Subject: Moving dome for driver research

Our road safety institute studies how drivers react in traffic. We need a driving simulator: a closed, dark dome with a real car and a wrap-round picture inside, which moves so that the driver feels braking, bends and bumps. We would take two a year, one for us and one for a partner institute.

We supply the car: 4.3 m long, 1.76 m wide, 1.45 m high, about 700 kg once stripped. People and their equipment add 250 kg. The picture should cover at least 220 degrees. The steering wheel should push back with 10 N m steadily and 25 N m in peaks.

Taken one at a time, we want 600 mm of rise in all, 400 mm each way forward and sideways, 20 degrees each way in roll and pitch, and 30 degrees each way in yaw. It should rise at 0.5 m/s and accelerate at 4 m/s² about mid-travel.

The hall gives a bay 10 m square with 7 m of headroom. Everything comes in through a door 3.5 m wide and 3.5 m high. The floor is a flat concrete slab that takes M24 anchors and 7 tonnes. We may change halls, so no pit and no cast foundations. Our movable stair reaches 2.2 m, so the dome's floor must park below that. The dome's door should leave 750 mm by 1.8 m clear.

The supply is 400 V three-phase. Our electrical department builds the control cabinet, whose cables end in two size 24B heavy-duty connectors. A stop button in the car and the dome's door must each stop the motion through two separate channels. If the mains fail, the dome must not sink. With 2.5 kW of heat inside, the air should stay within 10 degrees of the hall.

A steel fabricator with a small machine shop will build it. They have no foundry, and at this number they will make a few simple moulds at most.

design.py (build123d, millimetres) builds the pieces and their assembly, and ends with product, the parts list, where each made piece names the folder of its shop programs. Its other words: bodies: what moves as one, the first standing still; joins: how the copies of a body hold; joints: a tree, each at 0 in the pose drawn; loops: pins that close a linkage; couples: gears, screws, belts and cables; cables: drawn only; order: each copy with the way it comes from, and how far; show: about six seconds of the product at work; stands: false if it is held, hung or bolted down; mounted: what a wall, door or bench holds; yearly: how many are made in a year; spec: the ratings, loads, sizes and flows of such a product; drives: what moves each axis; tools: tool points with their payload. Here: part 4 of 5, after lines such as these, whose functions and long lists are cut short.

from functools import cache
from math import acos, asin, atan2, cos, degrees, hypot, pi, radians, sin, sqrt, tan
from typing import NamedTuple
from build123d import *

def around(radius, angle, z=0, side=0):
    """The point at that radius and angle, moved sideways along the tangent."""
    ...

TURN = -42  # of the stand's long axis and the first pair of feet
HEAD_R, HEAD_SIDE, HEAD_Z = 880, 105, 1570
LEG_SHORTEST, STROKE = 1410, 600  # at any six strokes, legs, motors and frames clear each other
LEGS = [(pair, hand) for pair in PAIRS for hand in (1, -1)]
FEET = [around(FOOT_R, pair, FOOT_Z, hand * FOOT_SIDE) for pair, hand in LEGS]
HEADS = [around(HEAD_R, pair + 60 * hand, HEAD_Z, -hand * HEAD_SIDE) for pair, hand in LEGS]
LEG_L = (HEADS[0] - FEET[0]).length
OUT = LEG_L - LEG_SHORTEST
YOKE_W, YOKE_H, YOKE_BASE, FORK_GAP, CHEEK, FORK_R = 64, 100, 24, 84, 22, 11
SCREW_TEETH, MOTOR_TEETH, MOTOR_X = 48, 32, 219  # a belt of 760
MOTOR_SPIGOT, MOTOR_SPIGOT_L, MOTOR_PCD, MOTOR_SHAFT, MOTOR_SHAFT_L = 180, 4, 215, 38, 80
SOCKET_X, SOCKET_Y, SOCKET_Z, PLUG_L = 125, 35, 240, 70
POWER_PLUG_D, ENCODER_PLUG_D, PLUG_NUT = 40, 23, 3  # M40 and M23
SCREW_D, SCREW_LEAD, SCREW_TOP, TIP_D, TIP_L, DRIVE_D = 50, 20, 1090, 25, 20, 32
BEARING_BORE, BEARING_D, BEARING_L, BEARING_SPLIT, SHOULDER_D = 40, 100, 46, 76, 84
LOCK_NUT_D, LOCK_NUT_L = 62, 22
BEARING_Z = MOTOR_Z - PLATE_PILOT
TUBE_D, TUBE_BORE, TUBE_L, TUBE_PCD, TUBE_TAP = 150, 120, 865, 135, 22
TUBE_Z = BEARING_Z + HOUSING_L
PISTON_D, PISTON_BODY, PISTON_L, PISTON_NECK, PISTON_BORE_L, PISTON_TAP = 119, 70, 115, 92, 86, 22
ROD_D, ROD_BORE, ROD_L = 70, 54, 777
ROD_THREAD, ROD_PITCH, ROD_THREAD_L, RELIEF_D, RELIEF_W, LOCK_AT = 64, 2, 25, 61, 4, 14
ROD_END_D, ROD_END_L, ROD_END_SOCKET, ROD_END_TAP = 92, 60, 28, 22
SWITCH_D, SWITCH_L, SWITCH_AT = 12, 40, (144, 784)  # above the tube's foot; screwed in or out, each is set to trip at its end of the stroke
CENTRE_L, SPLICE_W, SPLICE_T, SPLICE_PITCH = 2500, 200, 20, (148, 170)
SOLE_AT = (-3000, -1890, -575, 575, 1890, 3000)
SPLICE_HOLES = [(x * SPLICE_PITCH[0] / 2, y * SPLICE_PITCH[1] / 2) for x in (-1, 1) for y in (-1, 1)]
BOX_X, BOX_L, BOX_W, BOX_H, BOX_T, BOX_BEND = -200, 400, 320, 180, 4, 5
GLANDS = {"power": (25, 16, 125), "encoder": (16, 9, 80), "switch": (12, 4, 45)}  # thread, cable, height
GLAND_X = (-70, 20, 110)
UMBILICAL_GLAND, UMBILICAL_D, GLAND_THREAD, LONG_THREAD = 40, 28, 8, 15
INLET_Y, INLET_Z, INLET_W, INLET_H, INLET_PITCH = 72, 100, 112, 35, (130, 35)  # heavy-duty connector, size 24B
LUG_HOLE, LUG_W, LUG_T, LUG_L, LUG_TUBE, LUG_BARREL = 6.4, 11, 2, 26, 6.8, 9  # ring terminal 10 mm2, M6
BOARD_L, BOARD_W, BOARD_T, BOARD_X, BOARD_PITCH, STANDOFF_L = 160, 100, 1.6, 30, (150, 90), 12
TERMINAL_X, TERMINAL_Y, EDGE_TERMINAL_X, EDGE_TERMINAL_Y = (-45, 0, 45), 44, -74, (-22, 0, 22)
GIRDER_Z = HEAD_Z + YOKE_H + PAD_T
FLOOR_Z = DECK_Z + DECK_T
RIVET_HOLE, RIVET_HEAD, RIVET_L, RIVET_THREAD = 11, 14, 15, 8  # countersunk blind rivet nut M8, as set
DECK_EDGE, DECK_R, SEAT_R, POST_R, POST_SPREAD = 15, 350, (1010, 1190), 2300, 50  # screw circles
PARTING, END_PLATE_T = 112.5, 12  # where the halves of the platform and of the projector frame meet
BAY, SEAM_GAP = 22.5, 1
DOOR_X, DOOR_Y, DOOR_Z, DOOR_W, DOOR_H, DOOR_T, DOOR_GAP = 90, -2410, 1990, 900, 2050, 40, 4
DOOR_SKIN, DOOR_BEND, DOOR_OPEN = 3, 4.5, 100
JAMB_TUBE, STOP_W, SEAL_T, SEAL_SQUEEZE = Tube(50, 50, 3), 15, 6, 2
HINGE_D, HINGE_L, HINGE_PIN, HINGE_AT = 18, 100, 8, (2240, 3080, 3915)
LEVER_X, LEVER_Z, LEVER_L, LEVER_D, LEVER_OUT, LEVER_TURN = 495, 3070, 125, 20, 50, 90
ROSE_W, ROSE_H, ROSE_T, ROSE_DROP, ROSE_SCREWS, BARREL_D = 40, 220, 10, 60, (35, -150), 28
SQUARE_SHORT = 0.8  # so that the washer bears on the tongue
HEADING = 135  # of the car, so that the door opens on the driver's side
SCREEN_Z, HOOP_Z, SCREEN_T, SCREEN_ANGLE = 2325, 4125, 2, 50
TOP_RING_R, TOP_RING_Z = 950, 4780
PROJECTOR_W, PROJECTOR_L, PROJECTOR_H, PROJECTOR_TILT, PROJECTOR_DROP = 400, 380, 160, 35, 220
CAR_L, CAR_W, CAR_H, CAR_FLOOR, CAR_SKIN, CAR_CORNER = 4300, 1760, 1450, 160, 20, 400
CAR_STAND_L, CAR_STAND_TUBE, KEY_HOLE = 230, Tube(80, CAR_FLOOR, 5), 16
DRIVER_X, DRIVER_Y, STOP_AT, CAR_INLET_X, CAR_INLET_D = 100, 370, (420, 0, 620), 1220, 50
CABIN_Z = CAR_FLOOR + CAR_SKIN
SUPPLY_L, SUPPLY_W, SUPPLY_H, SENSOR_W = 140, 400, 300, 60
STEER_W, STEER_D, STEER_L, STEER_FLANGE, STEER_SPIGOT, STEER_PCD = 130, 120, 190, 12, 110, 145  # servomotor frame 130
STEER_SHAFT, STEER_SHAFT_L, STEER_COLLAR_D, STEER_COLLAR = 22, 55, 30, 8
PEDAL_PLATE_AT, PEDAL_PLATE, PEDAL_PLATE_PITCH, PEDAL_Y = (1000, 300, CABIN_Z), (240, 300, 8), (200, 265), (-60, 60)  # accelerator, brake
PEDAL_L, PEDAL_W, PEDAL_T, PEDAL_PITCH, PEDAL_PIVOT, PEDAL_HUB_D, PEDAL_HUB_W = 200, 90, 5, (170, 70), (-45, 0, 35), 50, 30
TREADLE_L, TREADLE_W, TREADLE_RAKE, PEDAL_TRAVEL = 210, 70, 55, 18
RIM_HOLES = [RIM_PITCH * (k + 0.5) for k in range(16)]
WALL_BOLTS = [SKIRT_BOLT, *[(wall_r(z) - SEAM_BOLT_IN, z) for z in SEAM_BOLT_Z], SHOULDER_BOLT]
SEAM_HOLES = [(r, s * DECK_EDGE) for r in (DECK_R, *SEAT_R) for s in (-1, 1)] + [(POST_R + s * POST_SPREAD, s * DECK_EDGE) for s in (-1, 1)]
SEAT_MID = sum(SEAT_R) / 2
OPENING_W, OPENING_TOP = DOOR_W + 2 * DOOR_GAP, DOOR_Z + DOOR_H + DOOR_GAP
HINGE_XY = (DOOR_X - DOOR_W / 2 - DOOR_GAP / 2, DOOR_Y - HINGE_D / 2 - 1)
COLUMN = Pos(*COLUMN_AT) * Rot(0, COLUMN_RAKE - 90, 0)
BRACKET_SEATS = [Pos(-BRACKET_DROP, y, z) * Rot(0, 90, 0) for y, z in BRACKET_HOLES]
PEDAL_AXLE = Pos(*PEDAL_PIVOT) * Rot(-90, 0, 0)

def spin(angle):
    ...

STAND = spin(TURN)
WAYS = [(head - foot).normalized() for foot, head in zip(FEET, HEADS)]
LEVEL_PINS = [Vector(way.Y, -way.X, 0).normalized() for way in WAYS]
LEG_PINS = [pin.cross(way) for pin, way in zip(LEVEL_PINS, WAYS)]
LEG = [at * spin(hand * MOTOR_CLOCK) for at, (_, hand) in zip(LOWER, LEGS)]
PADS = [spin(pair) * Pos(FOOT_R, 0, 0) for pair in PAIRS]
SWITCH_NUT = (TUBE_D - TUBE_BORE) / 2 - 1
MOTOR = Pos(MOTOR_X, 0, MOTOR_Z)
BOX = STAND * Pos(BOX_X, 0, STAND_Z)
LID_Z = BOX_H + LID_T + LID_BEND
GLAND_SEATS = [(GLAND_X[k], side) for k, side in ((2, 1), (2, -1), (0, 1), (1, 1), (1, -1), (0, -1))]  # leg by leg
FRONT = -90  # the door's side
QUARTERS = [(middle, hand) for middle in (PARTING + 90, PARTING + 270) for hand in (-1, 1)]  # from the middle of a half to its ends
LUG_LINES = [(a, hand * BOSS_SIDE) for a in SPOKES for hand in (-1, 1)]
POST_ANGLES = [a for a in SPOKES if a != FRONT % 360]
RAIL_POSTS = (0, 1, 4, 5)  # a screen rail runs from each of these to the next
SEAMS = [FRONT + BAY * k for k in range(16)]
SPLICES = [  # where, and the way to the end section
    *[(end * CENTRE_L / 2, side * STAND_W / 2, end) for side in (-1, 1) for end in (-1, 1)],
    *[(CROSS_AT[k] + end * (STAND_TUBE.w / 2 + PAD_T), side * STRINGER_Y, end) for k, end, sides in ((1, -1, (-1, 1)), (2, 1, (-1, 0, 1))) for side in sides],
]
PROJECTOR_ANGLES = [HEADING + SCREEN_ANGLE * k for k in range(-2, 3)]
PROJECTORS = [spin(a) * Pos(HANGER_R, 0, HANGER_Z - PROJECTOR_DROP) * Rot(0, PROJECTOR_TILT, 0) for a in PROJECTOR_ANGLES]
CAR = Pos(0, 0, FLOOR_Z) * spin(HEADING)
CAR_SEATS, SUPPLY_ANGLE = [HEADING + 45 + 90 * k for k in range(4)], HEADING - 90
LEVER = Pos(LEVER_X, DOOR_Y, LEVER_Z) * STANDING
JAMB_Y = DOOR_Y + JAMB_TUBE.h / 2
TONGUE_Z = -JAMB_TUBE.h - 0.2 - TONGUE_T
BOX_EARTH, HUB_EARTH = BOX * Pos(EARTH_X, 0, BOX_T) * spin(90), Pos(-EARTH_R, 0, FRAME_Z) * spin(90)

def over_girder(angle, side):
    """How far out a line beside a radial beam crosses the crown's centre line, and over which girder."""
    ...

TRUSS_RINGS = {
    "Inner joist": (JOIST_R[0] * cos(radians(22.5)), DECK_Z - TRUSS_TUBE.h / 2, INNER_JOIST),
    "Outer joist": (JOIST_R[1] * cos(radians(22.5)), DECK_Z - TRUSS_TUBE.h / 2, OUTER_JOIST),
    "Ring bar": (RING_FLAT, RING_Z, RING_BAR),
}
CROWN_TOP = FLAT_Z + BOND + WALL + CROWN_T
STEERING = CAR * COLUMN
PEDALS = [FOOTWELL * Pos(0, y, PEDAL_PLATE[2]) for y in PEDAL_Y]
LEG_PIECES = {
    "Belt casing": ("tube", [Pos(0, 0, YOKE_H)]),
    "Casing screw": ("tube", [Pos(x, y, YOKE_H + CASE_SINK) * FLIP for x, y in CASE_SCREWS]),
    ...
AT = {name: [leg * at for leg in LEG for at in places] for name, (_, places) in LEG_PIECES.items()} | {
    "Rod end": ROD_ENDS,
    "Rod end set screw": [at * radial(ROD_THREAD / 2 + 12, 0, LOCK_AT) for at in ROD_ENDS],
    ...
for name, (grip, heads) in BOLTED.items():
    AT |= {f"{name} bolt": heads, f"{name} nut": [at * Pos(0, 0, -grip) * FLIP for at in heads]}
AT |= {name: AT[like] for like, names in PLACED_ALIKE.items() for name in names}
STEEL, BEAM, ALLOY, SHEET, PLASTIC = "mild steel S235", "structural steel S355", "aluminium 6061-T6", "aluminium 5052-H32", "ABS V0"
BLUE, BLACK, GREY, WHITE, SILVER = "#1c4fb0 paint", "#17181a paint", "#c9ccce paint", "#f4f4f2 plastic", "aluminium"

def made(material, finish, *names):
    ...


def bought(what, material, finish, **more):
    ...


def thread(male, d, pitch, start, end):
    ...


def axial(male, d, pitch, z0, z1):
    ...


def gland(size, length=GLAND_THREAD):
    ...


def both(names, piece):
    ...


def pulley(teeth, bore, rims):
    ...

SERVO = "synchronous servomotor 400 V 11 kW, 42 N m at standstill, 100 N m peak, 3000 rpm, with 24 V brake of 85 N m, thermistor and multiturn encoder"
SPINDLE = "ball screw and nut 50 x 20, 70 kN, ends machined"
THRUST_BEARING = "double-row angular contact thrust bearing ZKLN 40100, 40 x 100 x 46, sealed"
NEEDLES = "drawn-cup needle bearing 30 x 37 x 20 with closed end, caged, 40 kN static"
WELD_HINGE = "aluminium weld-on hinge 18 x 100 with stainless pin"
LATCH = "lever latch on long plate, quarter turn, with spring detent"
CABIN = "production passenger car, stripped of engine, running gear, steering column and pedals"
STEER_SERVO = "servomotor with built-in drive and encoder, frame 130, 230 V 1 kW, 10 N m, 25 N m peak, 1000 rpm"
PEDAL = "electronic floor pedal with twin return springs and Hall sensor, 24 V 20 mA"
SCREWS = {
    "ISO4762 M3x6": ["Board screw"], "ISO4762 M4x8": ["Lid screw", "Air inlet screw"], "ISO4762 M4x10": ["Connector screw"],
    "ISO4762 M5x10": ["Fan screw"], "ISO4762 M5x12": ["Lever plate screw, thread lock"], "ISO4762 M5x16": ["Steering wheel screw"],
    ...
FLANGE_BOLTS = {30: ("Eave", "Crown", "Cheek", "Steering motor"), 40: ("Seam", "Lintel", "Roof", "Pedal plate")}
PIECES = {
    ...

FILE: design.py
    **made(PLASTIC, WHITE, "Long rib flange", "Short rib flange", "Lintel flange", "Roof flange", "Right recess cheek", "Left recess cheek", "Soffit", "Transom"),
    **made("FR4", "green plastic", "Stop chain board"),
    **{name: {"bought": size} for size, names in SCREWS.items() for name in names},
    **{f"{name} bolt": bought(f"flange bolt DIN6921 M8 x {length}, 8.8", "steel", "zinc steel", threads=[axial(True, 8, 1.25, 22 - length, -length)]) for length, names in FLANGE_BOLTS.items() for name in names},
    **{f"{name} nut": bought("flange lock nut DIN6926 M8 with nylon insert", "steel", "zinc steel", threads=[axial(False, 8, 1.25, 0, 9.4)]) for names in FLANGE_BOLTS.values() for name in names},
    "Servomotor": bought(SERVO, "aluminium", BLACK, grams=29000, threads=[thread(True, d, pitch, (SOCKET_X, y, SOCKET_Z), (SOCKET_X, y, SOCKET_Z - 15)) for d, pitch, y in ((POWER_PLUG_D, 1.5, -SOCKET_Y), (ENCODER_PLUG_D, 1, SOCKET_Y))]),
    "Servomotor rotor": bought(SERVO, "steel", "steel", grams=13000),
    "Power plug": bought("circular power plug M40, 4 + 4 poles, 70 A, keyed", "zinc", "nickel", grams=420, threads=[axial(False, POWER_PLUG_D, 1.5, 0, -15)]),
    "Encoder plug": bought("circular signal plug M23, 12 poles, keyed", "zinc", "nickel", grams=110, threads=[axial(False, ENCODER_PLUG_D, 1, 0, -15)]),
    "Ball screw": bought(SPINDLE, "steel", "steel", threads=[axial(True, BEARING_BORE, 1.5, BEARING_Z - LOCK_NUT_L, BEARING_Z), axial(False, 10, 1.5, SCREW_TOP + TIP_L, SCREW_TOP + TIP_L - 22)]),
    "Ball nut": bought(SPINDLE, "steel", "steel"),
    "Thrust bearing outer ring": bought(THRUST_BEARING, "steel", "steel", grams=900),
    "Thrust bearing inner ring": bought(THRUST_BEARING, "steel", "steel", grams=560),

    "Lock nut": bought("precision lock nut M40 x 1.5", "steel", "blackened steel", threads=[axial(False, BEARING_BORE, 1.5, 0, LOCK_NUT_L)]),
    "Needle cup": bought(NEEDLES, "steel", "steel", grams=25),
    "Needle cage": bought(NEEDLES, "steel", "steel", grams=28),
    "Thrust washer": bought("composite thrust washer 30 x 50 x 1.5", "steel", "bronze"),
    "Motor pulley": pulley(MOTOR_TEETH, MOTOR_SHAFT, "flanged"),
    "Screw pulley": pulley(SCREW_TEETH, DRIVE_D, "plain"),
    "Toothed belt": bought("high-performance timing belt HTD 8M, 30 wide, endless, 760 long, 95 teeth", "rubber", "black rubber", grams=130),
    "Motor key": bought("parallel key DIN6885 A 10 x 8 x 32, steel C45", "steel", "steel"),
    "Screw key": bought("parallel key DIN6885 A 10 x 8 x 32, steel C45", "steel", "steel"),
    "Rod bush": bought("wrapped composite bush 70 x 75 x 40", "steel", "bronze"),
    "Rod wiper": bought("rod wiper 70 x 80 x 7, NBR", "rubber", "black rubber"),
    "Glide ring": bought("piston guide band 15 x 1.5, bronze-filled PTFE, cut to length", "PTFE", "#4a5a50 plastic", flexible=True),
    "Piston magnet": bought("plastic-bonded ring magnet 112 x 92 x 24", "ferrite", "dark grey plastic", grams=270),
    "Lower buffer": bought("polyurethane buffer ring 72 x 49 x 30", "rubber", "#c9781e plastic"),
    "Upper buffer": bought("polyurethane buffer ring 110 x 72 x 20", "rubber", "#c9781e plastic"),
    "Limit switch": bought("reed limit switch M12 x 1, NC, 24 V 0.5 A", "brass", "nickel", grams=35, threads=[axial(True, SWITCH_D, 1, 0, SWITCH_NUT)]),
    "Breather": bought("sintered breather M12 x 1", "brass", "brass", threads=[axial(True, SWITCH_D, 1, 0, -10)]),
    "Power gland": gland(GLANDS["power"][0]),
    "Encoder gland": gland(GLANDS["encoder"][0]),
    "Switch gland": gland(GLANDS["switch"][0]),
    **both(("Umbilical gland", "Hub gland"), gland(UMBILICAL_GLAND, LONG_THREAD)),
    **both(("Gland nut", "Hub gland nut"), bought("gland lock nut M40 x 1.5", "brass", "nickel", threads=[axial(False, UMBILICAL_GLAND, 1.5, 0, 5)])),
    **both(("Earth lug", "Hub earth lug"), bought("bare ring terminal 10 mm2, M6", "copper, tinned", "tin", grams=3.6)),
    **both(("Beam rivet nut", "Rim rivet nut"), bought("blind rivet nut M8, countersunk head, sheet 3.5-6, steel", "steel", "zinc steel", threads=[axial(False, 8, 1.25, RIVET_THREAD - RIVET_L, -RIVET_L)])),
    "Door seal": bought("self-adhesive EPDM foam strip 15 x 6, soft", "foam", "black rubber"),
    "Door brush": bought("self-adhesive door brush strip, grip 20 x 6, nylon bristles 18 long, cut to 900", "PA6", "dark grey plastic", grams=120),
    "Cabinet connector": bought("modular heavy-duty connector, size 24B, bulkhead, 690 V 70 A, keyed", "aluminium", "grey paint", grams=520),
    "Standoff": bought("male-female hexagon standoff M3 x 12 + 4, 5.5 across flats, brass", "brass", "brass", threads=[axial(True, 3, 0.5, 0, -BOX_T), axial(False, 3, 0.5, STANDOFF_L, STANDOFF_L - 7)]),
    "Hinge pin half": bought(WELD_HINGE, "aluminium", SILVER),
    "Hinge socket half": bought(WELD_HINGE, "aluminium", SILVER),
    "Lever plate": bought(LATCH, "aluminium", SILVER, threads=[thread(False, 5, 0.8, (0, z, 0), (0, z, ROSE_T)) for z in ROSE_SCREWS]),
    "Door lever": bought(LATCH, "stainless steel", "stainless steel", threads=[axial(False, 6, 1, TONGUE_Z + SQUARE_SHORT, TONGUE_Z + 14)]),
    "Shell washer": bought("large washer ISO7093 M8", "steel", "zinc steel"),
    "Tongue washer": bought("large washer ISO7093 M6", "steel", "zinc steel"),
    "Door switch": bought("reed safety door switch M12 x 1, 2 NO, 24 V 0.5 A", "brass", "nickel", grams=45, threads=[axial(True, SWITCH_D, 1, 0, JAMB_TUBE.h)]),
    "Door magnet": {"bought": "MAGNET 20x5"},
    "Projector": bought("DLP projector 230 V 400 W with short-throw lens, fans and thermal cut-out", "ABS", "#2b2c30 plastic", grams=12000, threads=[thread(False, 10, 1.5, (0, s * PROJECTOR_W / 2, 0), (0, s * (PROJECTOR_W / 2 - 20), 0)) for s in (-1, 1)]),
    "Car body": bought(CABIN, "steel", "#b9bec4 paint", grams=560000),
    "Car windscreen": bought(CABIN, "glass", "clear", grams=14000),
    "Car wheel": bought(CABIN, "rubber", "black rubber", grams=16000),
    "Car seat": bought(CABIN, "foam", "#303236 plastic", grams=21000),
    "Car dashboard": bought(CABIN, "steel", "#26272a plastic", grams=35000, threads=[
        thread(False, 22, 1.5, STOP_AT, (*STOP_AT[:2], STOP_AT[2] - 40)), *[thread(False, 8, 1.25, *[(COLUMN * at * Pos(0, 0, z)).position for z in (0, -20)]) for at in BRACKET_SEATS],
    ]),
    "Steering motor": bought(STEER_SERVO, "aluminium", BLACK, grams=8000),
    "Steering motor rotor": bought(STEER_SERVO, "steel", "steel", grams=1000, threads=[axial(False, 6, 1, STEER_SHAFT_L, STEER_SHAFT_L - 16)]),
    "Steering key": bought("parallel key DIN6885 A 6 x 6 x 32, steel C45", "steel", "steel"),
    "Shaft end washer": bought("shaft end washer 6.6 x 30 x 3", "steel", "blackened steel"),
    "Steering wheel": bought("dished steering wheel 370, leather rim, bolt pattern 6 x 70", "aluminium", BLACK, grams=1400),
    "Pedal base": bought(PEDAL, "aluminium", BLACK, grams=600),
    "Pedal treadle": bought(PEDAL, "aluminium", "black rubber", grams=450),
    "Roof fan": bought("roof extract fan 250 with cowl, finger guard and thermal cut-out, 230 V 110 W, 1000 m3/h", "galvanised steel", "#f4f4f2 paint", grams=7000),
    "Air inlet": bought("mushroom vent 125 with flange", "aluminium", BLACK),
    "Stop button": bought("latching mushroom stop switch M22, 2 NC, 24 V 3 A", "PA6", "#c0281e plastic", grams=60, threads=[axial(True, 22, 1.5, 0, -40)]),
    "Distribution box": bought("distribution unit 230 V 25 A with breakers, RCD, 24 V terminals and fibre converters", "steel", "light grey paint", grams=14000),
    "Accelerometer": bought("three-axis accelerometer 24 V 1 W, 2 g, on its foot", "aluminium", SILVER, grams=450),
}
ROD_THREADS = {
    "Rod": [axial(True, ROD_THREAD, ROD_PITCH, -ROD_THREAD_L, -RELIEF_W), axial(True, ROD_THREAD, ROD_PITCH, ROD_L + ROD_THREAD_L, ROD_L + RELIEF_W)],
    "Piston": [axial(False, ROD_THREAD, ROD_PITCH, PISTON_L, PISTON_BORE_L)],
    "Rod end": [axial(False, ROD_THREAD, ROD_PITCH, 0, ROD_END_SOCKET - RELIEF_W)],
}
for name, threads in ROD_THREADS.items():
    PIECES[name]["threads"] = threads


# ---------------------------------------------------------------- bodies and joints


def the(name, k=0):
    """The name of a copy; k counts from 0 and runs round."""
    return f"{name}-{k % len(AT[name]) + 1}"


def every(*names):
    return [the(name, k) for name in names for k in range(len(AT[name]))]


def share(name, k, parts):
    """The k-th of that many equal shares of a piece's copies."""
    each = len(AT[name]) // parts
    return every(name)[k * each:(k + 1) * each]


def xyz(vector):
    return [round(v, 4) for v in Vector(vector)]


SIX = range(6)
ON_STAND, ON_TUBE, ON_ROD, ON_PLATFORM = range(4)


def yoke(leg, which):
    """A yoke, its screws, and the two bearing cups in its cheeks."""
    cups = 4 * leg + {ON_STAND: 0, ON_TUBE: 1, ON_PLATFORM: 2, ON_ROD: 3}[which]
    return the("Yoke", 4 * leg + which), share("Yoke screw", 4 * leg + which, 24), share("Needle cup", cups, 24)


def yoke_copies(leg, which):
    fork, screws, cups = yoke(leg, which)
    return [fork, *screws, *cups]


def carried(leg, body):
    return [copy for name, (on, _) in LEG_PIECES.items() if on == body for copy in share(name, leg, 6)]


def cross(k):
    return [copy for name in ("Cross block", "Cross pin", "Stub pin", "Thrust washer", "Needle cage") for copy in share(name, k, 12)]


NAMES = list(AT)
DOOR = every("Door leaf", "Door magnet", "Door brush", "Hinge socket half", "Lever plate", "Lever plate screw, thread lock")
HANDLE = every("Door lever", "Latch tongue", "Tongue washer", "Tongue screw")
CAR_PARTS = every("Car body", "Car windscreen", "Car dashboard", "Car wheel", "Car seat")
WHEEL = every("Steering motor rotor", "Steering key", "Steering hub", "Shaft end washer", "Shaft end screw, thread lock", "Steering wheel", "Steering wheel screw")
RIDERS = {"door": DOOR, "lever": HANDLE, "steering wheel": WHEEL, "accelerator": [the("Pedal treadle", 0)], "brake pedal": [the("Pedal treadle", 1)]}
ON_TOP = [copy for name in NAMES[NAMES.index("Upper joint plate"):] if name in PIECES and name != "Needle cage" for copy in every(name) if not any(copy in body for body in RIDERS.values())]
BODIES = {"stand": every("Centre web"), "platform": ON_TOP + [copy for leg in SIX for copy in yoke_copies(leg, ON_PLATFORM)], **RIDERS}
JOINTS, LOOPS, COUPLES, DRIVES = [], [], [], []


def hinge(name, on, moves, at, axis, **more):
    return {"name": name, "type": "hinge", "on": on, "moves": moves, "at": xyz(at), "axis": xyz(axis), **more}


for leg in SIX:
    n, foot, head, way = leg + 1, FEET[leg], HEADS[leg], WAYS[leg]
    low, tube, screw, rotor, rod, high = (f"{body} {n}" for body in ("lower cross", "tube", "screw", "rotor", "rod", "upper cross"))
    BODIES |= {
        low: cross(2 * leg), high: cross(2 * leg + 1), screw: carried(leg, "screw"), rotor: carried(leg, "rotor"),
        tube: carried(leg, "tube") + yoke_copies(leg, ON_TUBE),
        rod: carried(leg, "rod") + [the("Rod end", leg), the("Rod end set screw", leg)] + yoke_copies(leg, ON_ROD),
    }
    JOINTS += [
        hinge(f"foot lift {n}", "stand", low, foot, LEVEL_PINS[leg]),
        hinge(f"foot swing {n}", low, tube, foot, LEG_PINS[leg]),
        {"name": f"leg {n}", "type": "turn-slide", "on": tube, "moves": rod, "at": xyz(foot), "axis": xyz(way), "range": [round(-OUT, 1), round(STROKE - OUT, 1)]},
        hinge(f"head swing {n}", rod, high, head, LEG_PINS[leg]),
        hinge(f"ball screw {n}", tube, screw, foot, way),
        hinge(f"motor {n}", tube, rotor, (LEG[leg] * MOTOR).position, way),
    ]
    if leg == 0:
        JOINTS.append(hinge(f"head lift {n}", high, "platform", head, LEVEL_PINS[leg]))
    else:
        LOOPS += [{"between": [high, "platform"], "at": xyz(head + LEVEL_PINS[leg] * side * (FORK_GAP + CHEEK) / 2), "axis": xyz(LEVEL_PINS[leg])} for side in (-1, 1)]  # one at each bearing
    # The rod's small turn in the nut, which the encoder's arithmetic takes out, is left out of the ratio
    COUPLES += [
        {"follows": f"ball screw {n}", "drive": f"leg {n}.slide", "ratio": -360 / SCREW_LEAD, "between": [the("Ball screw", leg), the("Ball nut", leg)], "unit": True},
        {"follows": f"motor {n}", "drive": f"ball screw {n}", "between": [the("Motor pulley", leg), the("Screw pulley", leg)], "belt": the("Toothed belt", leg)},
    ]
    # 42 and 100 N m through the belt and the screw, at an efficiency of 0.88; the drive limits the peak
    DRIVES.append({"joint": f"leg {n}.slide", "by": [the("Servomotor", leg), the("Servomotor rotor", leg)], "rated": 17400, "peak": 30000, "speed": 600, "brake": True})
JOINTS += [
    hinge("door", "platform", "door", (*HINGE_XY, HINGE_AT[1]), (0, 0, -1), range=[0, DOOR_OPEN], after={"lever": LEVER_TURN}, holds_by="hand"),
    hinge("lever", "door", "lever", LEVER.position, (0, -1, 0), range=[0, LEVER_TURN], holds_by=[the("Lever plate"), the("Door lever")]),
    hinge("steering", "platform", "steering wheel", STEERING.position, Plane(STEERING).z_dir),
    *[hinge(name, "platform", name, (at * PEDAL_AXLE).position, Plane(at).y_dir, range=[0, PEDAL_TRAVEL], holds_by=[the("Pedal base", k), the("Pedal treadle", k)]) for k, (name, at) in enumerate(zip(("accelerator", "brake pedal"), PEDALS))],
]
DRIVES.append({"joint": "steering", "by": every("Steering motor", "Steering motor rotor"), "rated": 10, "peak": 25, "speed": 1500})  # the wheel sits on the motor's shaft


# ---------------------------------------------------------------- joins


def pairs(how, name, other, which):
    """Joins each copy k of a piece to the copies which(k) of another."""
    return [[the(name, k), the(other, j), how] for k in range(len(AT[name])) for j in which(k)]


def same(k):
    return [k]


def first(k):
    return [0]


def quarter_at(angle):
    return (angle - PARTING) // 90


def section_at(k):
    """The section of the stand that a sole plate or stiffener belongs to: the rear (-1), the centre (0) or the front (1)."""
    return round(SOLE_AT[k % len(SOLE_AT)] / CENTRE_L)


def beside(k, whole):
    """The whole joist or ring bar, or the half one, on a side of a radial beam; k counts both sides of each beam."""
    half, side = divmod(k, 8)
    if side in (0, 7):
        return [] if whole else [2 * half + side // 7]
    return [3 * half + (side - 1) // 2] if whole else []


# MIG fillets in steel, TIG in aluminium
WELDS = [
    *[(piece, f"Beam {plate}", lambda k: [k // 3] * abs(section_at(k))) for piece, plate in (("Sole plate", "flange"), ("Stiffener", "web"))],
    *[(piece, f"Centre {plate}", lambda k: [k // 6] * (section_at(k) == 0)) for piece, plate in (("Sole plate", "flange"), ("Stiffener", "web"))],
    ("Pad sole", "Cross beam", lambda k: [1 if k else 2]),
    ("Beam flange", "Beam web", same),
    ("Centre flange", "Centre web", same),
    ("Beam web", "Cross beam", lambda k: [3 * (k % 2)]),
    ("Centre web", "Cross beam", lambda k: [1, 2]),
    *[(f"Beam {plate}", "Splice plate", lambda k: [k % 4]) for plate in ("flange", "web")],
    *[(f"Centre {plate}", "Splice pad", lambda k: [2 * (k % 2), 2 * (k % 2) + 1]) for plate in ("flange", "web")],
    ("Splice pad", "Cross beam", lambda k: [1 + (SPLICES[k][2] > 0)] * (k >= 4)),
    ("Rear stringer", "Cross beam", first),
    ("Rear stringer", "Splice plate", lambda k: [k + 4]),
    ("Middle stringer", "Cross beam", lambda k: [1, 2]),
    ("Box stringer", "Cross beam", lambda k: [1, 2]),
    ("Front stringer", "Cross beam", lambda k: [3]),
    ("Front stringer", "Splice plate", lambda k: [k + 6]),
    ("Brace", "Beam web", same),
    ("Brace", "Cross beam", lambda k: [3 * (k % 2)]),
    ("Stand pad", "Cross beam", lambda k: [1 if k else 2]),
    ("Ground tie", "Lower joint plate", lambda k: [k, k + 1]),
    ("Upper joint plate", "Short girder", same),
    ("Long girder", "Short girder", lambda k: [k - 1, k]),
    ("Tapped boss", "Hub plate", lambda k: [0] * (k >= len(LUG_LINES))),
    ("Beam lug", "Radial beam", lambda k: [k // 2]),
    ("Radial beam", "Rim", lambda k: [k // 2]),
    *[(ring, ring, lambda k: [k - 1] * (k % 2)) for ring in ("Rim", "Hoop")],
    *[(piece, ring, lambda k: beside(2 * k, True) + beside(2 * k + 1, True)) for piece, ring in zip(("Radial beam", "Radial beam", "Truss post"), TRUSS_RINGS)],
    *[(piece, f"Half {ring.lower()}", lambda k: beside(2 * k, False) + beside(2 * k + 1, False)) for piece, ring in zip(("Radial beam", "Radial beam", "Truss post"), TRUSS_RINGS)],
    *[(f"Half {ring.lower()}", "Truss end plate", lambda k, n=n: [4 * n + k]) for n, ring in enumerate(TRUSS_RINGS)],
    ("Rim end plate", "Rim", same),
    ("Truss post", "Radial beam", same),
    ("Ring bar", "Ring bar", lambda k: [k - 1] * (k % 3 > 0)),
    ("Half ring bar", "Ring bar", lambda k: [3 * (k // 2) + 2 * (k % 2)]),
    ("Strut", "Ring bar", lambda k: beside(k, True)),
    ("Strut", "Half ring bar", lambda k: beside(k, False)),
    ("Strut", "Rim", lambda k: [k // 4]),
    ("Frame post", "Post shoe", same),
    ("Frame post", "Hoop", lambda k: [quarter_at(POST_ANGLES[k])]),
    ("Screen rail", "Frame post", lambda k: [RAIL_POSTS[k], RAIL_POSTS[k] + 1]),
    ("Half rail", "Frame post", lambda k: [-k]),
    ("End rail", "Frame post", lambda k: [2]),
    ("Rafter", "Hoop", lambda k: [k // 2]),
    ("Rafter", "Top ring", lambda k: [k // 4]),
    ("Hoop", "Frame end plate", same),
    ("Top ring", "Frame end plate", lambda k: [4 + 2 * k, 5 + 2 * k]),
    ("Half rail", "Frame end plate", lambda k: [8 + k]),
    ("Projector hanger", "Top ring", lambda k: [quarter_at(PROJECTOR_ANGLES[k]) // 2]),
    ("Jamb flange", "Door jamb", same),
    ("Door jamb", "Door head", first),
    ("Door jamb", "Threshold", first),
    ("Door stop", "Door jamb", same),
    ("Head stop", "Door head", first),
    ("Hinge pin half", "Door jamb", first),
    ("Hinge socket half", "Door leaf", first),
]
# Methacrylate adhesive within each segment and sector, and on the screen; epoxy on buffers and magnets; the door's seal and brush are self-adhesive
BONDS = [
    *[(f"{side} wall panel", piece, lambda k, n=n: [2 * k + n]) for side, start in (("Left", 0), ("Right", 1)) for piece, n in (("Skirt panel", start), ("Long rib flange", start), ("Short rib flange", start + 1))],
    ("Skirt panel", "Long rib flange", same),
    ("Skirt panel", "Short rib flange", lambda k: [k + 1]),
    *[(f"{side} door panel", piece, lambda k, n=n: [n]) for side, n in (("Right", 0), ("Left", -1)) for piece in (f"{side} door skirt", f"{side} recess cheek", "Short rib flange", "Lintel flange", "Soffit")],
    *[(f"{side} door skirt", piece, lambda k, n=n: [n]) for side, n in (("Right", 0), ("Left", -1)) for piece in (f"{side} recess cheek", "Short rib flange")],
    *[(piece, "Soffit", first) for piece in ("Right recess cheek", "Left recess cheek", "Transom")],
    ("Roof flange", "Roof sector", lambda k: [k // 2]),
    ("Screen panel", "Hoop", lambda k: [quarter_at(PROJECTOR_ANGLES[k])]),
    ("Screen rail", "Screen panel", lambda k: [(k + 2) % 4]),
    ("End rail", "Screen panel", lambda k: [4]),
    ("Door seal", "Door stop", lambda k: [0, 1]),
    ("Door seal", "Head stop", first),
    ("Door magnet", "Door leaf", first),
    ("Door brush", "Door leaf", first),
    ("Upper buffer", "Nose", same),
    ("Piston magnet", "Piston", same),
]
PRESSED = [
    ("Cross pin", "Cross block", same),
    ("Stub pin", "Cross block", lambda k: [k // 2]),
    ("Needle cup", "Yoke", lambda k: [k // 8 * 4 + (ON_STAND, ON_TUBE, ON_PLATFORM, ON_ROD)[k // 2 % 4]]),
    ("Dowel", "Motor plate", lambda k: [k // 2]),
    ("Rod bush", "Nose", same),
    ("Rod wiper", "Nose", same),
    ("Lower buffer", "Ball screw", same),
]
CRIMPED = [
    ("Beam rivet nut", "Radial beam", lambda k: [k // len(SEAM_HOLES)]),
    ("Rim rivet nut", "Rim", lambda k: [k // len(RIM_HOLES)]),
]
JOINS = [join for how, table in (("weld", WELDS), ("glue", BONDS), ("press", PRESSED), ("crimp", CRIMPED)) for name, other, which in table for join in pairs(how, name, other, lambda k: map(int, which(k)))]
JOINS += [[the("Tapped boss", k), every("Short girder", "Long girder")[over_girder(*line)[1]], "weld"] for k, line in enumerate(LUG_LINES)]


# ---------------------------------------------------------------- order of assembly

ABOVE, BELOW = Vector(0, 0, 1), Vector(0, 0, -1)


def put(copies, way=None, travel=0):
    step = {"put": [copies] if isinstance(copies, str) else copies}
    return step if way is None else step | {"from": xyz(Vector(way).normalized()), "travel": travel}


def group(name, steps):
    return {"group": name, "steps": steps}


def axis_of(name, k=0, local=(0, 0, 1)):
    """A direction of a copy's own frame."""
    at = AT[name][k % len(AT[name])]
    return (at * Pos(local)).position - at.position


def singly(name, local, travel, which=None):
    """One step a copy, each along a direction of its own frame."""
    return [put(the(name, k), axis_of(name, k, local), travel) for k in which or range(len(AT[name]))]


def some(name, which):
    return [the(name, k) for k in which]


def driven(name, travel, which=None, *onward):
    """Screws, nuts or washers, each along its own axis and then by the moves onward; those that point the same way go in one step."""
    ways = {}
    for k in which or range(len(AT[name])):
        ways.setdefault(tuple(xyz(axis_of(name, k))), []).append(the(name, k))
    return [{"put": alike, "path": [xyz(move) for move in (Vector(way) * travel, *onward)]} if onward else put(alike, way, travel) for way, alike in ways.items()]


def bolted(name, *more):
    return driven(f"{name} bolt", 50, *more) + driven(f"{name} nut", 25, *more)


def seam_steps(k):
    """The bolts of a wall seam come down through the open top, between the projector frame and the wall."""
    lowest = (k - 1) * len(WALL_BOLTS)
    return [step for which, inward in (([lowest], 270), (range(lowest + 1, lowest + len(WALL_BOLTS)), 470)) for step in bolted("Seam", which, around(-inward, SEAMS[k]), ABOVE * 2700)]


def eave_nut_steps(k):
    """It comes in through the fan's opening, and passes over the top ring."""
    free = (AT["Eave nut"][k] * Pos(0, 0, 30)).position
    over = Vector(free.X, free.Y).normalized() * TOP_RING_R
    return driven("Eave nut", 30, [k], over + ABOVE * (TOP_RING_Z + 120) - free, -over, ABOVE * 400)


def one_by_one(copies, way, travel):
    return [put(copy, way, travel) for copy in copies]


def leg_steps(leg):
    out = WAYS[leg]
    side = axis_of("Belt casing", leg, (1, 0, 0))

    def of(*names):
        return [copy for name in names for copy in share(name, leg, 6)]

    tube_yoke, tube_screws, _ = yoke(leg, ON_TUBE)
    rod_yoke, rod_screws, _ = yoke(leg, ON_ROD)
    nose, motor, belt = (f"{unit} {leg + 1}" for unit in ("nose", "motor", "belt"))
    return [
        group(nose, [put(of("Nose")), put(of("Rod bush"), -out, 60), put(of("Rod wiper"), out, 20), put(of("Upper buffer"), -out, 30)]),
        group(motor, [put(of("Servomotor", "Servomotor rotor")), put(of("Motor key"), side, 120)]),
        group(belt, [put(of("Motor pulley")), put(of("Motor pulley set screw"), side, 30), {"put": of("Toothed belt"), "in_place": "wound"}]),
        group(f"leg {leg + 1}", [
            put(of("Ball screw", "Ball nut")),
            put(of("Piston"), out, 750), put(of("Nut screw"), -out, 50),
            put(of("Screw steady"), out, 40), put(of("Steady screw, thread lock"), out, 40),
            put(of("Piston magnet"), out, 700), {"put": of("Glide ring"), "in_place": "opened"},
            put(of("Rod"), out, 680), put(of("Piston set screw"), side, 30),
            put(of("Lower buffer"), -out, 170), put(of("Bearing housing"), -out, 170),
            put(of("Thrust bearing outer ring", "Thrust bearing inner ring"), -out, 140), put(of("Lock nut"), -out, 100),
            put(of("Leg tube"), out, 1050), put(of("Motor plate"), -out, 100), put(of("Tube screw"), -out, 110),
            put("@" + nose, out, 300), put(of("Nose screw"), out, 50),
            put(of("Rod end"), out, 40), put(of("Rod end set screw"), axis_of("Rod end set screw", leg), 30),
            put("@" + motor, out, 100), put(of("Motor washer"), out, 20), put(of("Motor screw"), out, 50),
            put(of("Screw key"), side, 30),
            put(of("Screw pulley"), -out, 70), put(of("Screw pulley set screw"), side, 50),
            put("@" + belt, -out, 70),
            put(of("Dowel"), -out, 30), put(of("Belt casing"), -out, 100), put(of("Casing screw"), -out, 120),
            put(of("Belt cover"), -out, 20), put(of("Cover screw"), -out, 20),
            put(tube_yoke, -out, 30), put(tube_screws, -out, 50), put(rod_yoke, out, 30), put(rod_screws, out, 50),
            put(of("Limit switch", "Breather"), -side, 30), put(of("Power plug", "Encoder plug"), -out, 30),
            put(the("Cross block", 2 * leg), -out, 80), *pin_steps(2 * leg, (2, 3), -out),
            put(the("Cross block", 2 * leg + 1), out, 80), *pin_steps(2 * leg + 1, (2, 3), out),
        ]),
    ]


def pin_steps(k, trunnions, washers_from):
    """Closes one axis of cross k: washers, pin or stubs, and a bearing from each side."""
    ends = [4 * k + t for t in trunnions]
    steps = [put([the("Thrust washer", e) for e in ends], washers_from, 70)]
    steps += singly("Cross pin", (0, 0, PIN_SIDE[k % 2] * LEGS[k // 2][1]), 130, [k]) if 0 in trunnions else singly("Stub pin", (0, 0, 1), 55, [2 * k, 2 * k + 1])
    return steps + [put([the("Needle cup", e), the("Needle cage", e)], axis_of("Needle cup", e), 25) for e in ends]


def in_car(name, k=0, lift=0):
    """Where a copy lies in the car, lifted along its own axis."""
    return (CAR.inverse() * AT[name][k] * Pos(0, 0, lift)).position


def through_window(what, *stops):
    """The way of a piece from its place in the car, past these points and out through the driver's side window."""
    stops = [Vector(p) for p in stops]
    stops.append(Vector(stops[-1].X, CAR_W, stops[-1].Z))
    return {"put": [what], "path": [xyz((b - a).rotate(Axis.Z, HEADING)) for a, b in zip(stops, stops[1:])]}


def past_seats(name, x_front, inward):
    """Small pieces on the car's floor or console pass in front of the seats, or behind them."""
    steps = []
    for k, copy in enumerate(every(name)):
        free = in_car(name, k, 60)
        x = x_front if free.X > 0 else -650
        steps.append(through_window(copy, in_car(name, k), free, (x, free.Y, free.Z), (x, inward * free.Y, 800), (x, inward * free.Y, 1100)))
    return steps


def stand_section(end):
    """The rear (-1), centre (0) or front (1) weldment."""
    soles = [k for k in range(2 * len(SOLE_AT)) if section_at(k) == end]
    if end:
        beams = [(end + 1) // 2 + k for k in (0, 2)]
        plates = some("Splice plate", [k for k, splice in enumerate(SPLICES) if splice[2] == end])
        start, lower, upper = the("Cross beam", 3 * (end > 0)), some("Beam flange", beams), some("Beam flange", [k + 4 for k in beams])
        between = [every("Front stringer" if end > 0 else "Rear stringer"), some("Brace", beams), some("Beam web", beams), plates]
    else:
        start, lower, upper = the("Cross beam", 1), share("Centre flange", 0, 2) + every("Pad sole"), share("Centre flange", 1, 2) + every("Stand pad")
        between = [every("Middle stringer", "Box stringer"), the("Cross beam", 2), every("Centre web"), every("Splice pad")]
    return [
        put(start), *one_by_one(between, ABOVE, 260), put(lower, BELOW, 30), put(upper, ABOVE, 30), put(some("Sole plate", soles), BELOW, 30),
        put(some("Stiffener", soles[:2]), -ACROSS, 90), put(some("Stiffener", soles[2:]), ACROSS, 90),
    ]


def platform_half(half):
    def of(*names):
        return [copy for name in names for copy in share(name, half, 2)]

    plates = of("Rim end plate") + [copy for ring in range(3) for copy in share("Truss end plate", 2 * ring + half, 6)]
    return [
        put(of("Radial beam")), put(of("Inner joist", "Outer joist", "Half inner joist", "Half outer joist"), ABOVE, 70), *one_by_one(of("Rim"), ABOVE, 110),
        put(share("Beam lug", half, 4) + share("Beam lug", half + 2, 4), BELOW, 40), put(of("Truss post"), BELOW, 30), *one_by_one(of("Ring bar", "Half ring bar"), BELOW, 70),
        put(of("Strut"), BELOW, 90), put(plates, around(-1, QUARTERS[2 * half][0]), 20),
        put(of("Beam rivet nut"), ABOVE, 20), *driven("Rim rivet nut", 20, range(32 * half, 32 * half + 32)),
    ]


def frame_half(half):
    posts, hangers = ([k for k, a in enumerate(angles) if quarter_at(a) // 2 % 2 == half] for angles in (POST_ANGLES, PROJECTOR_ANGLES))
    plates = some("Frame end plate", [2 * half, 2 * half + 1, 2 * half + 4, 2 * half + 5, half + 8])
    return [
        put(some("Post shoe", posts)), put(some("Frame post", posts), ABOVE, 30), put(share("Screen rail", half, 2) + [the("Half rail", half)] + every("End rail")[half:], ABOVE, 1900),
        *one_by_one(share("Hoop", half, 2), ABOVE, 60), put(share("Rafter", half, 2), ABOVE, 70), put(the("Top ring", half), ABOVE, 70),
        put(plates, around(-1, QUARTERS[2 * half][0]), 20), put(some("Projector hanger", hangers), BELOW, 30),
        put(some("Projector", hangers), BELOW, 200), *singly("Projector screw", (0, 0, 1), 25, [2 * k + side for k in hangers for side in (0, 1)]),
        *[{"put": [the("Screen panel", k)], "path": [xyz(around(-150, PROJECTOR_ANGLES[k])), [0, 0, -2200]]} for k in hangers],
    ]


def frame_steps(half):
    """A half of the projector frame is carried in from its own side, past the car, set down, pushed home and screwed to the deck."""
    name, side = f"frame half {half + 1}", QUARTERS[2 * half][0]
    posts = [(k, a) for k, a in enumerate(POST_ANGLES) if quarter_at(a) // 2 % 2 == half]
    return [
        group(name, frame_half(half)), {"put": ["@" + name], "path": [xyz(around(30, side)), xyz(ABOVE * 60), xyz(around(1700, side))]},
        *[step for k, a in posts for step in driven("Foot screw", 40, (24 + 2 * k, 25 + 2 * k), around(100, a + 90), around(400, a))],
    ]


def segment_steps(k):
    """Wall segment k is bonded on the bench; an even one is then set against the one before it."""
    out, name = around(1, SEAMS[k] + BAY / 2), f"wall segment {k}"
    wall, flanges = the("Left wall panel" if k % 2 else "Right wall panel", (k - 1) // 2), [the("Long rib flange", k - 1), the("Short rib flange", k)]
    return [group(name, [put(wall), put(the("Skirt panel", k - 1), BELOW, 30), put(flanges, -out, 150)]), put("@" + name, None if k % 2 else out, 150)]


def pair_steps(k):
    """Segments k and k + 1 are bolted together on the bench, at the seam that will lie behind a post, and set against the rim from outside."""
    name, bolts = f"wall pair {k // 2 + 1}", range(k * len(WALL_BOLTS), (k + 1) * len(WALL_BOLTS))
    return [group(name, [*segment_steps(k), *segment_steps(k + 1), *bolted("Seam", bolts)]), put("@" + name, around(1, SEAMS[k + 1]), 150)]


def sector_steps(k):
    name = f"roof sector {k + 1}"
    return [group(name, [put(the("Roof sector", k)), put(share("Roof flange", k, 16), BELOW, 30)]), put("@" + name, ABOVE if k else None, 120)]


PIN_SIDE = (1, -1)  # the end from which a cross pin goes in, at the foot and at the head
ACROSS = around(1, TURN + 90)
STAND_STEPS = [
    group("centre section", stand_section(0)), put("@centre section"),
    *[step for name, end in (("rear section", -1), ("front section", 1)) for step in (group(name, stand_section(end)), put("@" + name, around(end, TURN), 700))],
    *[step for side in (-1, 1) for step in driven("Splice screw", 250, [k for k in range(len(AT["Splice screw"])) if SPLICE_HOLES[k % 4][0] * side > 0], ACROSS * side * 60, ABOVE * 400)],
]
BOX_STEPS = [
    put(every("Connector box"), ABOVE, 30), put(every("Box screw", "Earth lug"), ABOVE, 200), put(every("Earth screw"), ABOVE, 200),
    put(every("Standoff"), ABOVE, 200), put(every("Stop chain board"), ABOVE, 200), put(every("Board screw"), ABOVE, 200),
    *[put([the(f"{kind.title()} gland", k) for kind in GLANDS for k in SIX if GLAND_SEATS[k][1] == side], ACROSS * side, 20) for side in (-1, 1)],
    put(every("Cabinet connector"), axis_of("Cabinet connector"), 30), put(every("Connector screw"), axis_of("Cabinet connector"), 20),
    group("lid", [put(every("Box lid")), put(every("Umbilical gland"), ABOVE, 20), put(every("Gland nut"), BELOW, 40)]), put("@lid", ABOVE, 40),
    *[put(share("Lid screw", k, 2), ACROSS * side, 20) for k, side in enumerate((-1, 1))],
]
CROWN_STEPS = [
    put(every("Short girder")), put(every("Long girder"), BELOW, 190), put(every("Upper joint plate"), BELOW, 30), put(share("Tapped boss", 0, 2), ABOVE, 30),
    put([yoke(leg, ON_PLATFORM)[0] for leg in SIX], BELOW, 30), put([screw for leg in SIX for screw in yoke(leg, ON_PLATFORM)[1]], BELOW, 50),
]
HUB_STEPS = [
    put(every("Hub plate")), put(share("Tapped boss", 1, 2), ABOVE, 30),
    put(every("Hub gland"), BELOW, 30), put(every("Hub gland nut", "Hub earth lug"), ABOVE, 20), put(every("Hub earth screw"), ABOVE, 20),
]
UNDER_RIM = (13, 15)  # these bolts of the parting come from below
PLATFORM_STEPS = [
    group("platform half 1", [*platform_half(0), group("hub", HUB_STEPS), put("@hub", BELOW, 400), put(share("Lug screw", 2, 4), ABOVE, 110)]),
    put("@platform half 1", ABOVE, 420), put(share("Lug screw", 0, 4), ABOVE, 110),
    group("platform half 2", platform_half(1)), put("@platform half 2", ABOVE, 420), put(share("Lug screw", 1, 4) + share("Lug screw", 3, 4), ABOVE, 110),
    *bolted("Parting", [k for k in range(len(AT["Parting bolt"])) if k not in UNDER_RIM], ABOVE * 500), *bolted("Parting", UNDER_RIM, BELOW * 100),
    put(every("Deck panel"), ABOVE, 30), put(every("Deck screw", "Air inlet"), ABOVE, 30), put(every("Air inlet screw"), ABOVE, 80),
]
STEERING_STEPS = [
    put(every("Steering bracket")), put(every("Steering motor", "Steering motor rotor"), -axis_of("Steering"), 140), *bolted("Steering motor"),
    *driven("Steering key", 20), *driven("Steering hub", 60), *driven("Shaft end washer", 20), *driven("Shaft end screw, thread lock", 30),
    *driven("Steering wheel", 30), *driven("Steering wheel screw", 30),
]
CAR_STEPS = [
    put(every("Car stand", "Distribution box", "Accelerometer"), ABOVE, 30), put(every("Foot screw")[:24], ABOVE, 180),
    put(CAR_PARTS, ABOVE, 200), *past_seats("Car screw", 280, 0.6), *past_seats("Stop button", 280, 1),
    *[{"put": [the("Car nut", k)], "path": [[0, 0, -25], xyz(around(CAR_STAND_L, a))]} for k, a in enumerate(CAR_SEATS)],
    group("pedals", [put(every("Pedal plate")), *[put(some("Pedal base", [k]) + some("Pedal treadle", [k]), ABOVE, 30) for k in (0, 1)], put(every("Pedal screw"), ABOVE, 20)]),
    through_window("@pedals", PEDAL_PLATE_AT, *[(x, PEDAL_PLATE_AT[1], z) for x, z in ((PEDAL_PLATE_AT[0], 200), (530, 200), (530, 450), (200, 600), (200, 1050))]),
    *past_seats("Pedal plate bolt", 500, 1), {"put": every("Pedal plate nut"), "path": [[0, 0, -25], xyz(around(1400, HEADING))]},
    group("steering unit", STEERING_STEPS),
    through_window("@steering unit", *[(COLUMN * Pos(x, 0, z)).position for x, z in ((0, 0), (30, 0), (30, 350))], (200, DRIVER_Y, 1130)),
    *[through_window(copy, in_car("Bracket screw", k), in_car("Bracket screw", k, 380), (200, DRIVER_Y, 1200)) for k, copy in enumerate(every("Bracket screw"))],
]
FRAME_STEPS = [*frame_steps(1), *frame_steps(0), *bolted("Frame")]  # the half with four posts stands by itself, and goes first
DOORWAY_STEPS = [
    put(every("Door head")), put(every("Door jamb"), BELOW, 30), put(every("Door stop"), (0, 1, 0), 30), put(every("Head stop"), (0, 1, 0), 30),
    put(every("Hinge pin half", "Jamb flange"), (0, -1, 0), 30), put(every("Threshold"), BELOW, 30), put(every("Door seal"), (0, -1, 0), 60), put(every("Door switch"), ABOVE, 60),
]
DOOR_STEPS = [
    put(every("Door leaf")), put(every("Hinge socket half"), (0, -1, 0), 30), put(every("Door magnet"), (0, 1, 0), 40), put(every("Door brush"), (0, -1, 0), 30),
    put(every("Lever plate", "Door lever"), (0, -1, 0), 70), put(every("Lever plate screw, thread lock"), (0, 1, 0), 50),
]
DOOR_SEGMENT_STEPS = [
    put(every("Soffit")), put(every("Transom"), BELOW, 30), put(every("Right recess cheek", "Left recess cheek"), (0, -1, 0), 30),
    *[put(the(f"{side} door {piece}"), around(1, FRONT + hand * BAY), 100) for side, hand in (("Right", 1), ("Left", -1)) for piece in ("panel", "skirt")],
    *singly("Short rib flange", (-1, 0, 0), 150, (0, -1)), *singly("Lintel flange", (-1, 0, 0), 550), *bolted("Lintel"),
]
WALL_STEPS = [
    group("door segment", DOOR_SEGMENT_STEPS), put("@door segment", (0, -1, 0), 150), *bolted("Cheek"),
    *[step for k in range(1, 15, 2) for step in pair_steps(k)], *driven("Shell washer", 40), *driven("Rim screw", 40),
    *[step for k in range(1, 16, 2) for step in seam_steps(k)],
]
ROOF_STEPS = [
    *[step for k in range(16) for step in sector_steps(k)], *bolted("Roof"),
    put(every("Crown plate"), ABOVE, 30), *bolted("Crown"),
]
ORDER = [
    *STAND_STEPS,
    group("base frame", [put(every("Lower joint plate")), put(every("Ground tie"), ABOVE, 50)]), put("@base frame", ABOVE, 60), put(every("Pad bolt"), ABOVE, 60),
    *BOX_STEPS,
    put([yoke(leg, ON_STAND)[0] for leg in SIX], ABOVE, 30), put([screw for leg in SIX for screw in yoke(leg, ON_STAND)[1]], ABOVE, 50),
    *[step for leg in SIX for step in (*leg_steps(leg), put(f"@leg {leg + 1}", ABOVE, 150), *pin_steps(2 * leg, (0, 1), Vector(-WAYS[leg].X, -WAYS[leg].Y)))],
    group("crown", CROWN_STEPS), put("@crown", ABOVE, 120),
    *[step for leg in SIX for step in pin_steps(2 * leg + 1, (0, 1), BELOW)],
    *PLATFORM_STEPS, *CAR_STEPS, *FRAME_STEPS,
    group("doorway", DOORWAY_STEPS), put("@doorway", ABOVE, 30), put(every("Foot screw")[-2:], ABOVE, 30),
    group("door", DOOR_STEPS), put("@door", ABOVE, 35) | {"turn": {"at": [*HINGE_XY, DOOR_Z], "axis": [0, 0, -1], "angle": 90}},
    put(every("Latch tongue"), (0, 1, 0), 20), put(every("Tongue washer"), (0, 1, 0), 20), put(every("Tongue screw"), (0, 1, 0), 20),
    *WALL_STEPS,
    group("roof", ROOF_STEPS), put("@roof", ABOVE, 100), *driven("Eave bolt", 50), *[step for k in range(len(AT["Eave nut"])) for step in eave_nut_steps(k)],
    put(every("Roof fan"), ABOVE, 30), put(every("Fan screw"), ABOVE, 30),
]


# ---------------------------------------------------------------- show


def legs_for(surge=0, sway=0, heave=0, roll=0, pitch=0, yaw=0):
    """The six strokes for a pose of the dome, along and about the car's axes."""
    pose = spin(HEADING) * Pos(surge, sway, HEAD_Z + heave) * Rot(roll, pitch, yaw) * Pos(0, 0, -HEAD_Z) * spin(-HEADING)
    return {f"leg {k + 1}.slide": round(((pose * Pos(head)).position - foot).length - LEG_L, 1) for k, (foot, head) in enumerate(zip(FEET, HEADS))}


def controls(steering=0, accelerator=0, brake=0):
    return {"steering": steering, "accelerator": accelerator, "brake pedal": brake}


SHOW = [
    {"move": legs_for(heave=200), "seconds": 1},  # rise to the working height
    {"move": legs_for(surge=200, heave=200, pitch=-9) | controls(accelerator=15), "seconds": 1.2},  # pull away
    {"move": legs_for(sway=160, heave=200, roll=8, yaw=8) | controls(steering=120, accelerator=6), "seconds": 1.4},  # left-hand bend
    {"move": legs_for(sway=-160, heave=200, roll=-8, yaw=-8) | controls(steering=-120, accelerator=6), "seconds": 1.7},  # right-hand bend
    {"move": legs_for(surge=-200, heave=200, pitch=9) | controls(brake=15), "seconds": 1.4},  # brake
    {"move": legs_for() | controls(), "seconds": 1.3},
]


# ---------------------------------------------------------------- cables
# 400 V three-phase, 25 A lasting and 70 A peak a leg: from the six drives in the floor cabinet (left out), each through a connector module of its own,
#   by an orange 4 x 6 mm2 cable to each servomotor; its two screened pairs carry the 24 V 1.5 A brake, switched by the drive, and the thermistor.
# 8 V 0.3 A a leg: from each drive's feedback input, by the encoder cable, to the multiturn encoder.
# 24 V 2 A: from the cabinet to the stop chain board. The twelve limit switches (two in series on each lead), and through the umbilical the stop
#   button and the door switch, lie in series with its two relays. Their contacts feed the drives' torque-off inputs: the drives brake, the brakes close,
#   and the cabinet holds the stop until it is reset. The drives slow each leg before its ends.
#   The second contacts of the stop button and the door switch lie in series on a pair of their own in the umbilical. It passes the board by and
#   goes to the second input of the cabinet's safety relay: either channel stops the drives, and if the two disagree there is no reset.
# 230 V 25 A, 24 V 1 A, earth and fibres: by the umbilical to the distribution box, which feeds five projectors (2 A each, with their fans),
#   the steering motor with its built-in drive (5 A, 12 A peak; the stop chain takes its enable), the roof fan (0.5 A), and at 24 V both pedals,
#   the accelerometer, the stop button and the door switch. The fan draws 1000 m3/h up from the inlets in the deck: 2.5 kW warm that air by 7.5 K.
# Earth: each motor by its own cable; box and stand by the lug in the box; the platform, and what is screwed to it, by the lug on the hub.

ORANGE, GREEN, EARTH, DARK = "#e8701a plastic", "#2f7d3c plastic", "#9cc43a plastic", "black rubber"
COIL_R, COIL_Z, COIL_RISE = 260, 780, 160  # the umbilical's slack turn


def via(body, at, point, way):
    """A point of a cable and its direction, both given in the frame at."""
    return [body, xyz((at * Pos(point)).position), xyz(((at * Pos(way)).position - at.position).normalized())]


def cable(d, finish, *through):
    return {"d": d, "finish": finish, "through": list(through)}


def into_box(leg, kind):
    """Over the ground tie to the leg's gland, and through it."""
    x, side = GLAND_SEATS[leg]
    z = GLANDS[kind][2]
    return [via("stand", BOX, (x, side * (BOX_W / 2 + 110), z), (0, -side, 0)), via("stand", BOX, (x, side * (BOX_W / 2 - BOX_T), z), (0, -side, 0))]


def motor_cable(leg, kind, y, finish, apart):
    """Down past the belt casing, in a loop round the foot, and on to a cabinet connector."""
    d, tube, pad, hand = GLANDS[kind][1], f"tube {leg + 1}", PADS[leg // 2], LEGS[leg][1]
    x, side = GLAND_SEATS[leg]
    return cable(
        d, finish,
        via(tube, LEG[leg] * MOTOR, (SOCKET_X, y, SOCKET_Z - PLUG_L), (0, 0, -1)),
        via(tube, LEG[leg], (MOTOR_X + SOCKET_X, y, YOKE_H + 30), (0, 0, -1)),
        via("stand", pad, (440 + apart, hand * 330, 440), (0.1, hand * 0.8, -0.5)),
        via("stand", pad, (180 + apart, hand * (540 + apart), 345), (-1, hand * 0.1, 0)),
        *into_box(leg, kind),
        via("stand", BOX, (20 - BOX_L / 2, side * (80 - 19 * GLAND_X.index(x)), INLET_Z + (8 if kind == "power" else -10)), (-1, 0, 0)),
    )

def switch_leads(leg):
    tube, pad, hand = f"tube {leg + 1}", PADS[leg // 2], LEGS[leg][1]
    x, side = GLAND_SEATS[leg]
    tip, (low, high) = SWITCH_NUT - SWITCH_L - TUBE_D / 2, (TUBE_Z + z for z in SWITCH_AT)
    return [
        cable(4, DARK, via(tube, LEG[leg], (tip, 0, high), (-1, 0, 0)), via(tube, LEG[leg], (tip - 25, 0, high - 35), (0, 0, -1)), via(tube, LEG[leg], (-TUBE_D / 2 - 3, 0, high - 160), (0, 0, -1)),
              via(tube, LEG[leg], (-TUBE_D / 2 - 3, 0, low + 110), (0, 0, -1)), via(tube, LEG[leg], (tip + 6, 0, low + SWITCH_D / 2), (0, 0, -1))),
        cable(4, DARK, via(tube, LEG[leg], (tip, 0, low), (-1, 0, 0)), via(tube, LEG[leg], (tip - 30, 0, low - 60), (0, 0, -1)), via("stand", pad, (-170, hand * 260, 385), (0, -hand * 0.9, -0.3)),
              via("stand", pad, (-420, hand * 110, 335), (-1, 0, 0)), *into_box(leg, "switch"),
              via("stand", BOARD, (TERMINAL_X[GLAND_X.index(x)], side * (TERMINAL_Y + 4), BOARD_T + 4), (0, -side, 0))),
    ]


def overhead(k, *end):
    """Under the screen, up behind it beside a post, and along a rafter over the top ring."""
    side = 70 + 14 * k
    return cable(
        10, DARK,
        via("platform", SUPPLY, (SEAT_MID + SUPPLY_L / 2, side, 20), (1, 0, 0)), via("platform", SUPPLY, (POST_R - 80, side, 8), (1, 0, 0)),
        via("platform", SUPPLY, (POST_R + 40, side, 130), (0, 0, 1)), via("platform", SUPPLY, (POST_R + 40, side, HOOP_Z - FLOOR_Z + 30), (0, 0, 1)),
        via("platform", SUPPLY, (POST_R - 110, side, HOOP_Z - FLOOR_Z + 170), (-1, 0, 0.45)), via("platform", SUPPLY, (TOP_RING_R, side, TOP_RING_Z - FLOOR_Z + 32), (-1, 0, 0)), *end,
    )


def under_car(d, side, x, y, z):
    return cable(d, DARK, via("platform", SUPPLY, (SEAT_MID - SUPPLY_L / 2, side, 20), (-1, 0, 0)), via("platform", CAR, (x, y - 120, 12), (0, 1, 0)),
                 via("platform", CAR, (x, y, CAR_FLOOR - 30), (0, 0, 1)), via("platform", CAR, (x, y, z), (0, 0, 1)))


def into_footwell(d, side, off, *end):
    """Along the deck beside the accelerometer, and up through the car's floor."""
    y = DRIVER_Y + off
    return cable(d, DARK, via("platform", SUPPLY, (SEAT_MID - SUPPLY_L / 2, side, 20), (-1, 0, 0)), via("platform", CAR, (CAR_INLET_X - 400, y, 12), (1, 0, 0)), via("platform", CAR, (CAR_INLET_X - 120, y, 12), (1, 0, 0)),
                 via("platform", CAR, (CAR_INLET_X, y, CAR_FLOOR - 30), (0, 0, 1)), via("platform", CAR, (CAR_INLET_X, y, CABIN_Z + 10), (0, 0, 1)), *end)


BOARD, SUPPLY, HERE = AT["Stop chain board"][0], spin(SUPPLY_ANGLE) * Pos(0, 0, FLOOR_Z), Pos()
LUG_MOUTH = (LUG_L - LUG_W / 2, 0, LUG_TUBE / 2)
SWITCH_RISER = (DOOR_X + DOOR_W / 2 + 70, JAMB_Y + JAMB_TUBE.h)
CABLES = [
    *[motor_cable(leg, "power", -SOCKET_Y, ORANGE, 0) for leg in SIX],
    *[motor_cable(leg, "encoder", SOCKET_Y, GREEN, 35) for leg in SIX],
    *[lead for leg in SIX for lead in switch_leads(leg)],
    *[cable(5, DARK, via("stand", BOX, (20 - BOX_L / 2, -24, INLET_Z + y / 3), (1, 0, 0)), via("stand", BOARD, (EDGE_TERMINAL_X - 4, y, BOARD_T + 4), (1, 0, 0))) for y in EDGE_TERMINAL_Y],
    cable(
        UMBILICAL_D, DARK,
        via("stand", BOX, (0, 0, LID_Z - LONG_THREAD), (0, 0, 1)), via("stand", BOX, (0, 0, LID_Z + 60), (0, 0, 1)),
        *[via(body, STAND * spin(270 + 90 * k), (COIL_R, 0, COIL_Z + k * COIL_RISE), (0, 1, 0.4 + 0.4 * (k == 3))) for k, body in enumerate(["stand"] * 2 + ["platform"] * 2)],
        via("platform", HERE, (0, 0, GIRDER_Z + 110), (0, 0, 1)), via("platform", HERE, (0, 0, FLOOR_Z - 20), (0, 0, 1)),
        via("platform", SUPPLY, (150, 0, 125), (1, 0, 0)), via("platform", SUPPLY, (SEAT_MID - SUPPLY_L / 2, 0, 60), (1, 0, 0)),
    ),
    cable(10, DARK, via("stand", BOX, (20 - BOX_L / 2, 24, INLET_Z + 8), (1, 0, 0)), via("stand", BOX, (0, 0, LID_Z - LONG_THREAD), (0, 0, 1))),  # the umbilical's cores
    cable(5, DARK, via("stand", BOX, (20 - BOX_L / 2, 24, INLET_Z - 10), (1, 0, 0)), via("stand", BOX, (9, 0, LID_Z - LONG_THREAD), (0, 0, 1))),  # its pair for the second stop channel
    cable(5, EARTH, via("stand", BOX, (20 - BOX_L / 2, 118, INLET_Z - 10), (1, 0, 0)), via("stand", BOX_EARTH, (90, 0, 25), (-1, 0, -0.6)), via("stand", BOX_EARTH, LUG_MOUTH, (-1, 0, 0))),
    cable(
        5, EARTH,
        via("platform", SUPPLY, (SEAT_MID - SUPPLY_L / 2, -60, 20), (-1, 0, 0)), via("platform", SUPPLY, (90, -25, 25), (-1, 0.2, 0)), via("platform", SUPPLY, (28, -20, -20), (0, 0, -1)),
        via("platform", HUB_EARTH, (50, -25, 30), (0.3, 0.6, -1)), via("platform", HUB_EARTH, LUG_MOUTH, (-1, 0, 0)),
    ),
    *[overhead(k, via("platform", at, (-PROJECTOR_L / 2 - 300, -60, 0), (1, 0, -1)), via("platform", at, (-PROJECTOR_L / 2, -60, 0), (1, 0, 0))) for k, at in enumerate(PROJECTORS)],
    overhead(-1, via("platform", SUPPLY, (200, 20, TOP_RING_Z - FLOOR_Z + 100), (-1, 0, 0.2)), via("platform", HERE, (0, 0, CROWN_TOP), (0, 0, 1))),
    under_car(6, 90, *STOP_AT[:2], STOP_AT[2] - 40),
    into_footwell(12, 115, 12, via("platform", STEERING, (0, 0, -STEER_L - 120), (0, 0, 1)), via("platform", STEERING, (0, 0, -STEER_L), (0, 0, 1))),
    *[into_footwell(5, 145 - 12 * k, 10 * k - 14, via("platform", at, (170, 0, 40), (-1, 0, -0.1)), via("platform", at, (PEDAL_PIVOT[0] + PEDAL_HUB_D / 2, 0, 15), (-1, 0, 0))) for k, at in enumerate(PEDALS)],
    cable(6, DARK, via("platform", SUPPLY, (SEAT_MID - SUPPLY_L / 2, 170, 20), (-1, 0, 0)), via("platform", CAR, (SEAT_MID - 120, -260, 12), (0.3, 1, 0)), via("platform", CAR, (SEAT_MID, -SENSOR_W / 2, 22), (0, 1, 0))),
    cable(
        6, DARK,
        via("platform", SUPPLY, (SEAT_MID + SUPPLY_L / 2, -120, 20), (1, 0, 0)), via("platform", SUPPLY, (POST_R - 50, -120, 4), (1, 0, 0)),
        *[via("platform", spin(a), (POST_R + 110, 0, FLOOR_Z + 4), (0, -1, 0)) for a in (38, 12, -14, -40, -68)],
        via("platform", HERE, (*SWITCH_RISER, FLOOR_Z + 150), (0, 0, 1)), via("platform", HERE, (*SWITCH_RISER, OPENING_TOP + 60), (0, 0, 1)),
        via("platform", AT["Door switch"][0], (0, 0, JAMB_TUBE.h + 15), (0, 0, -1)),
    ),
]
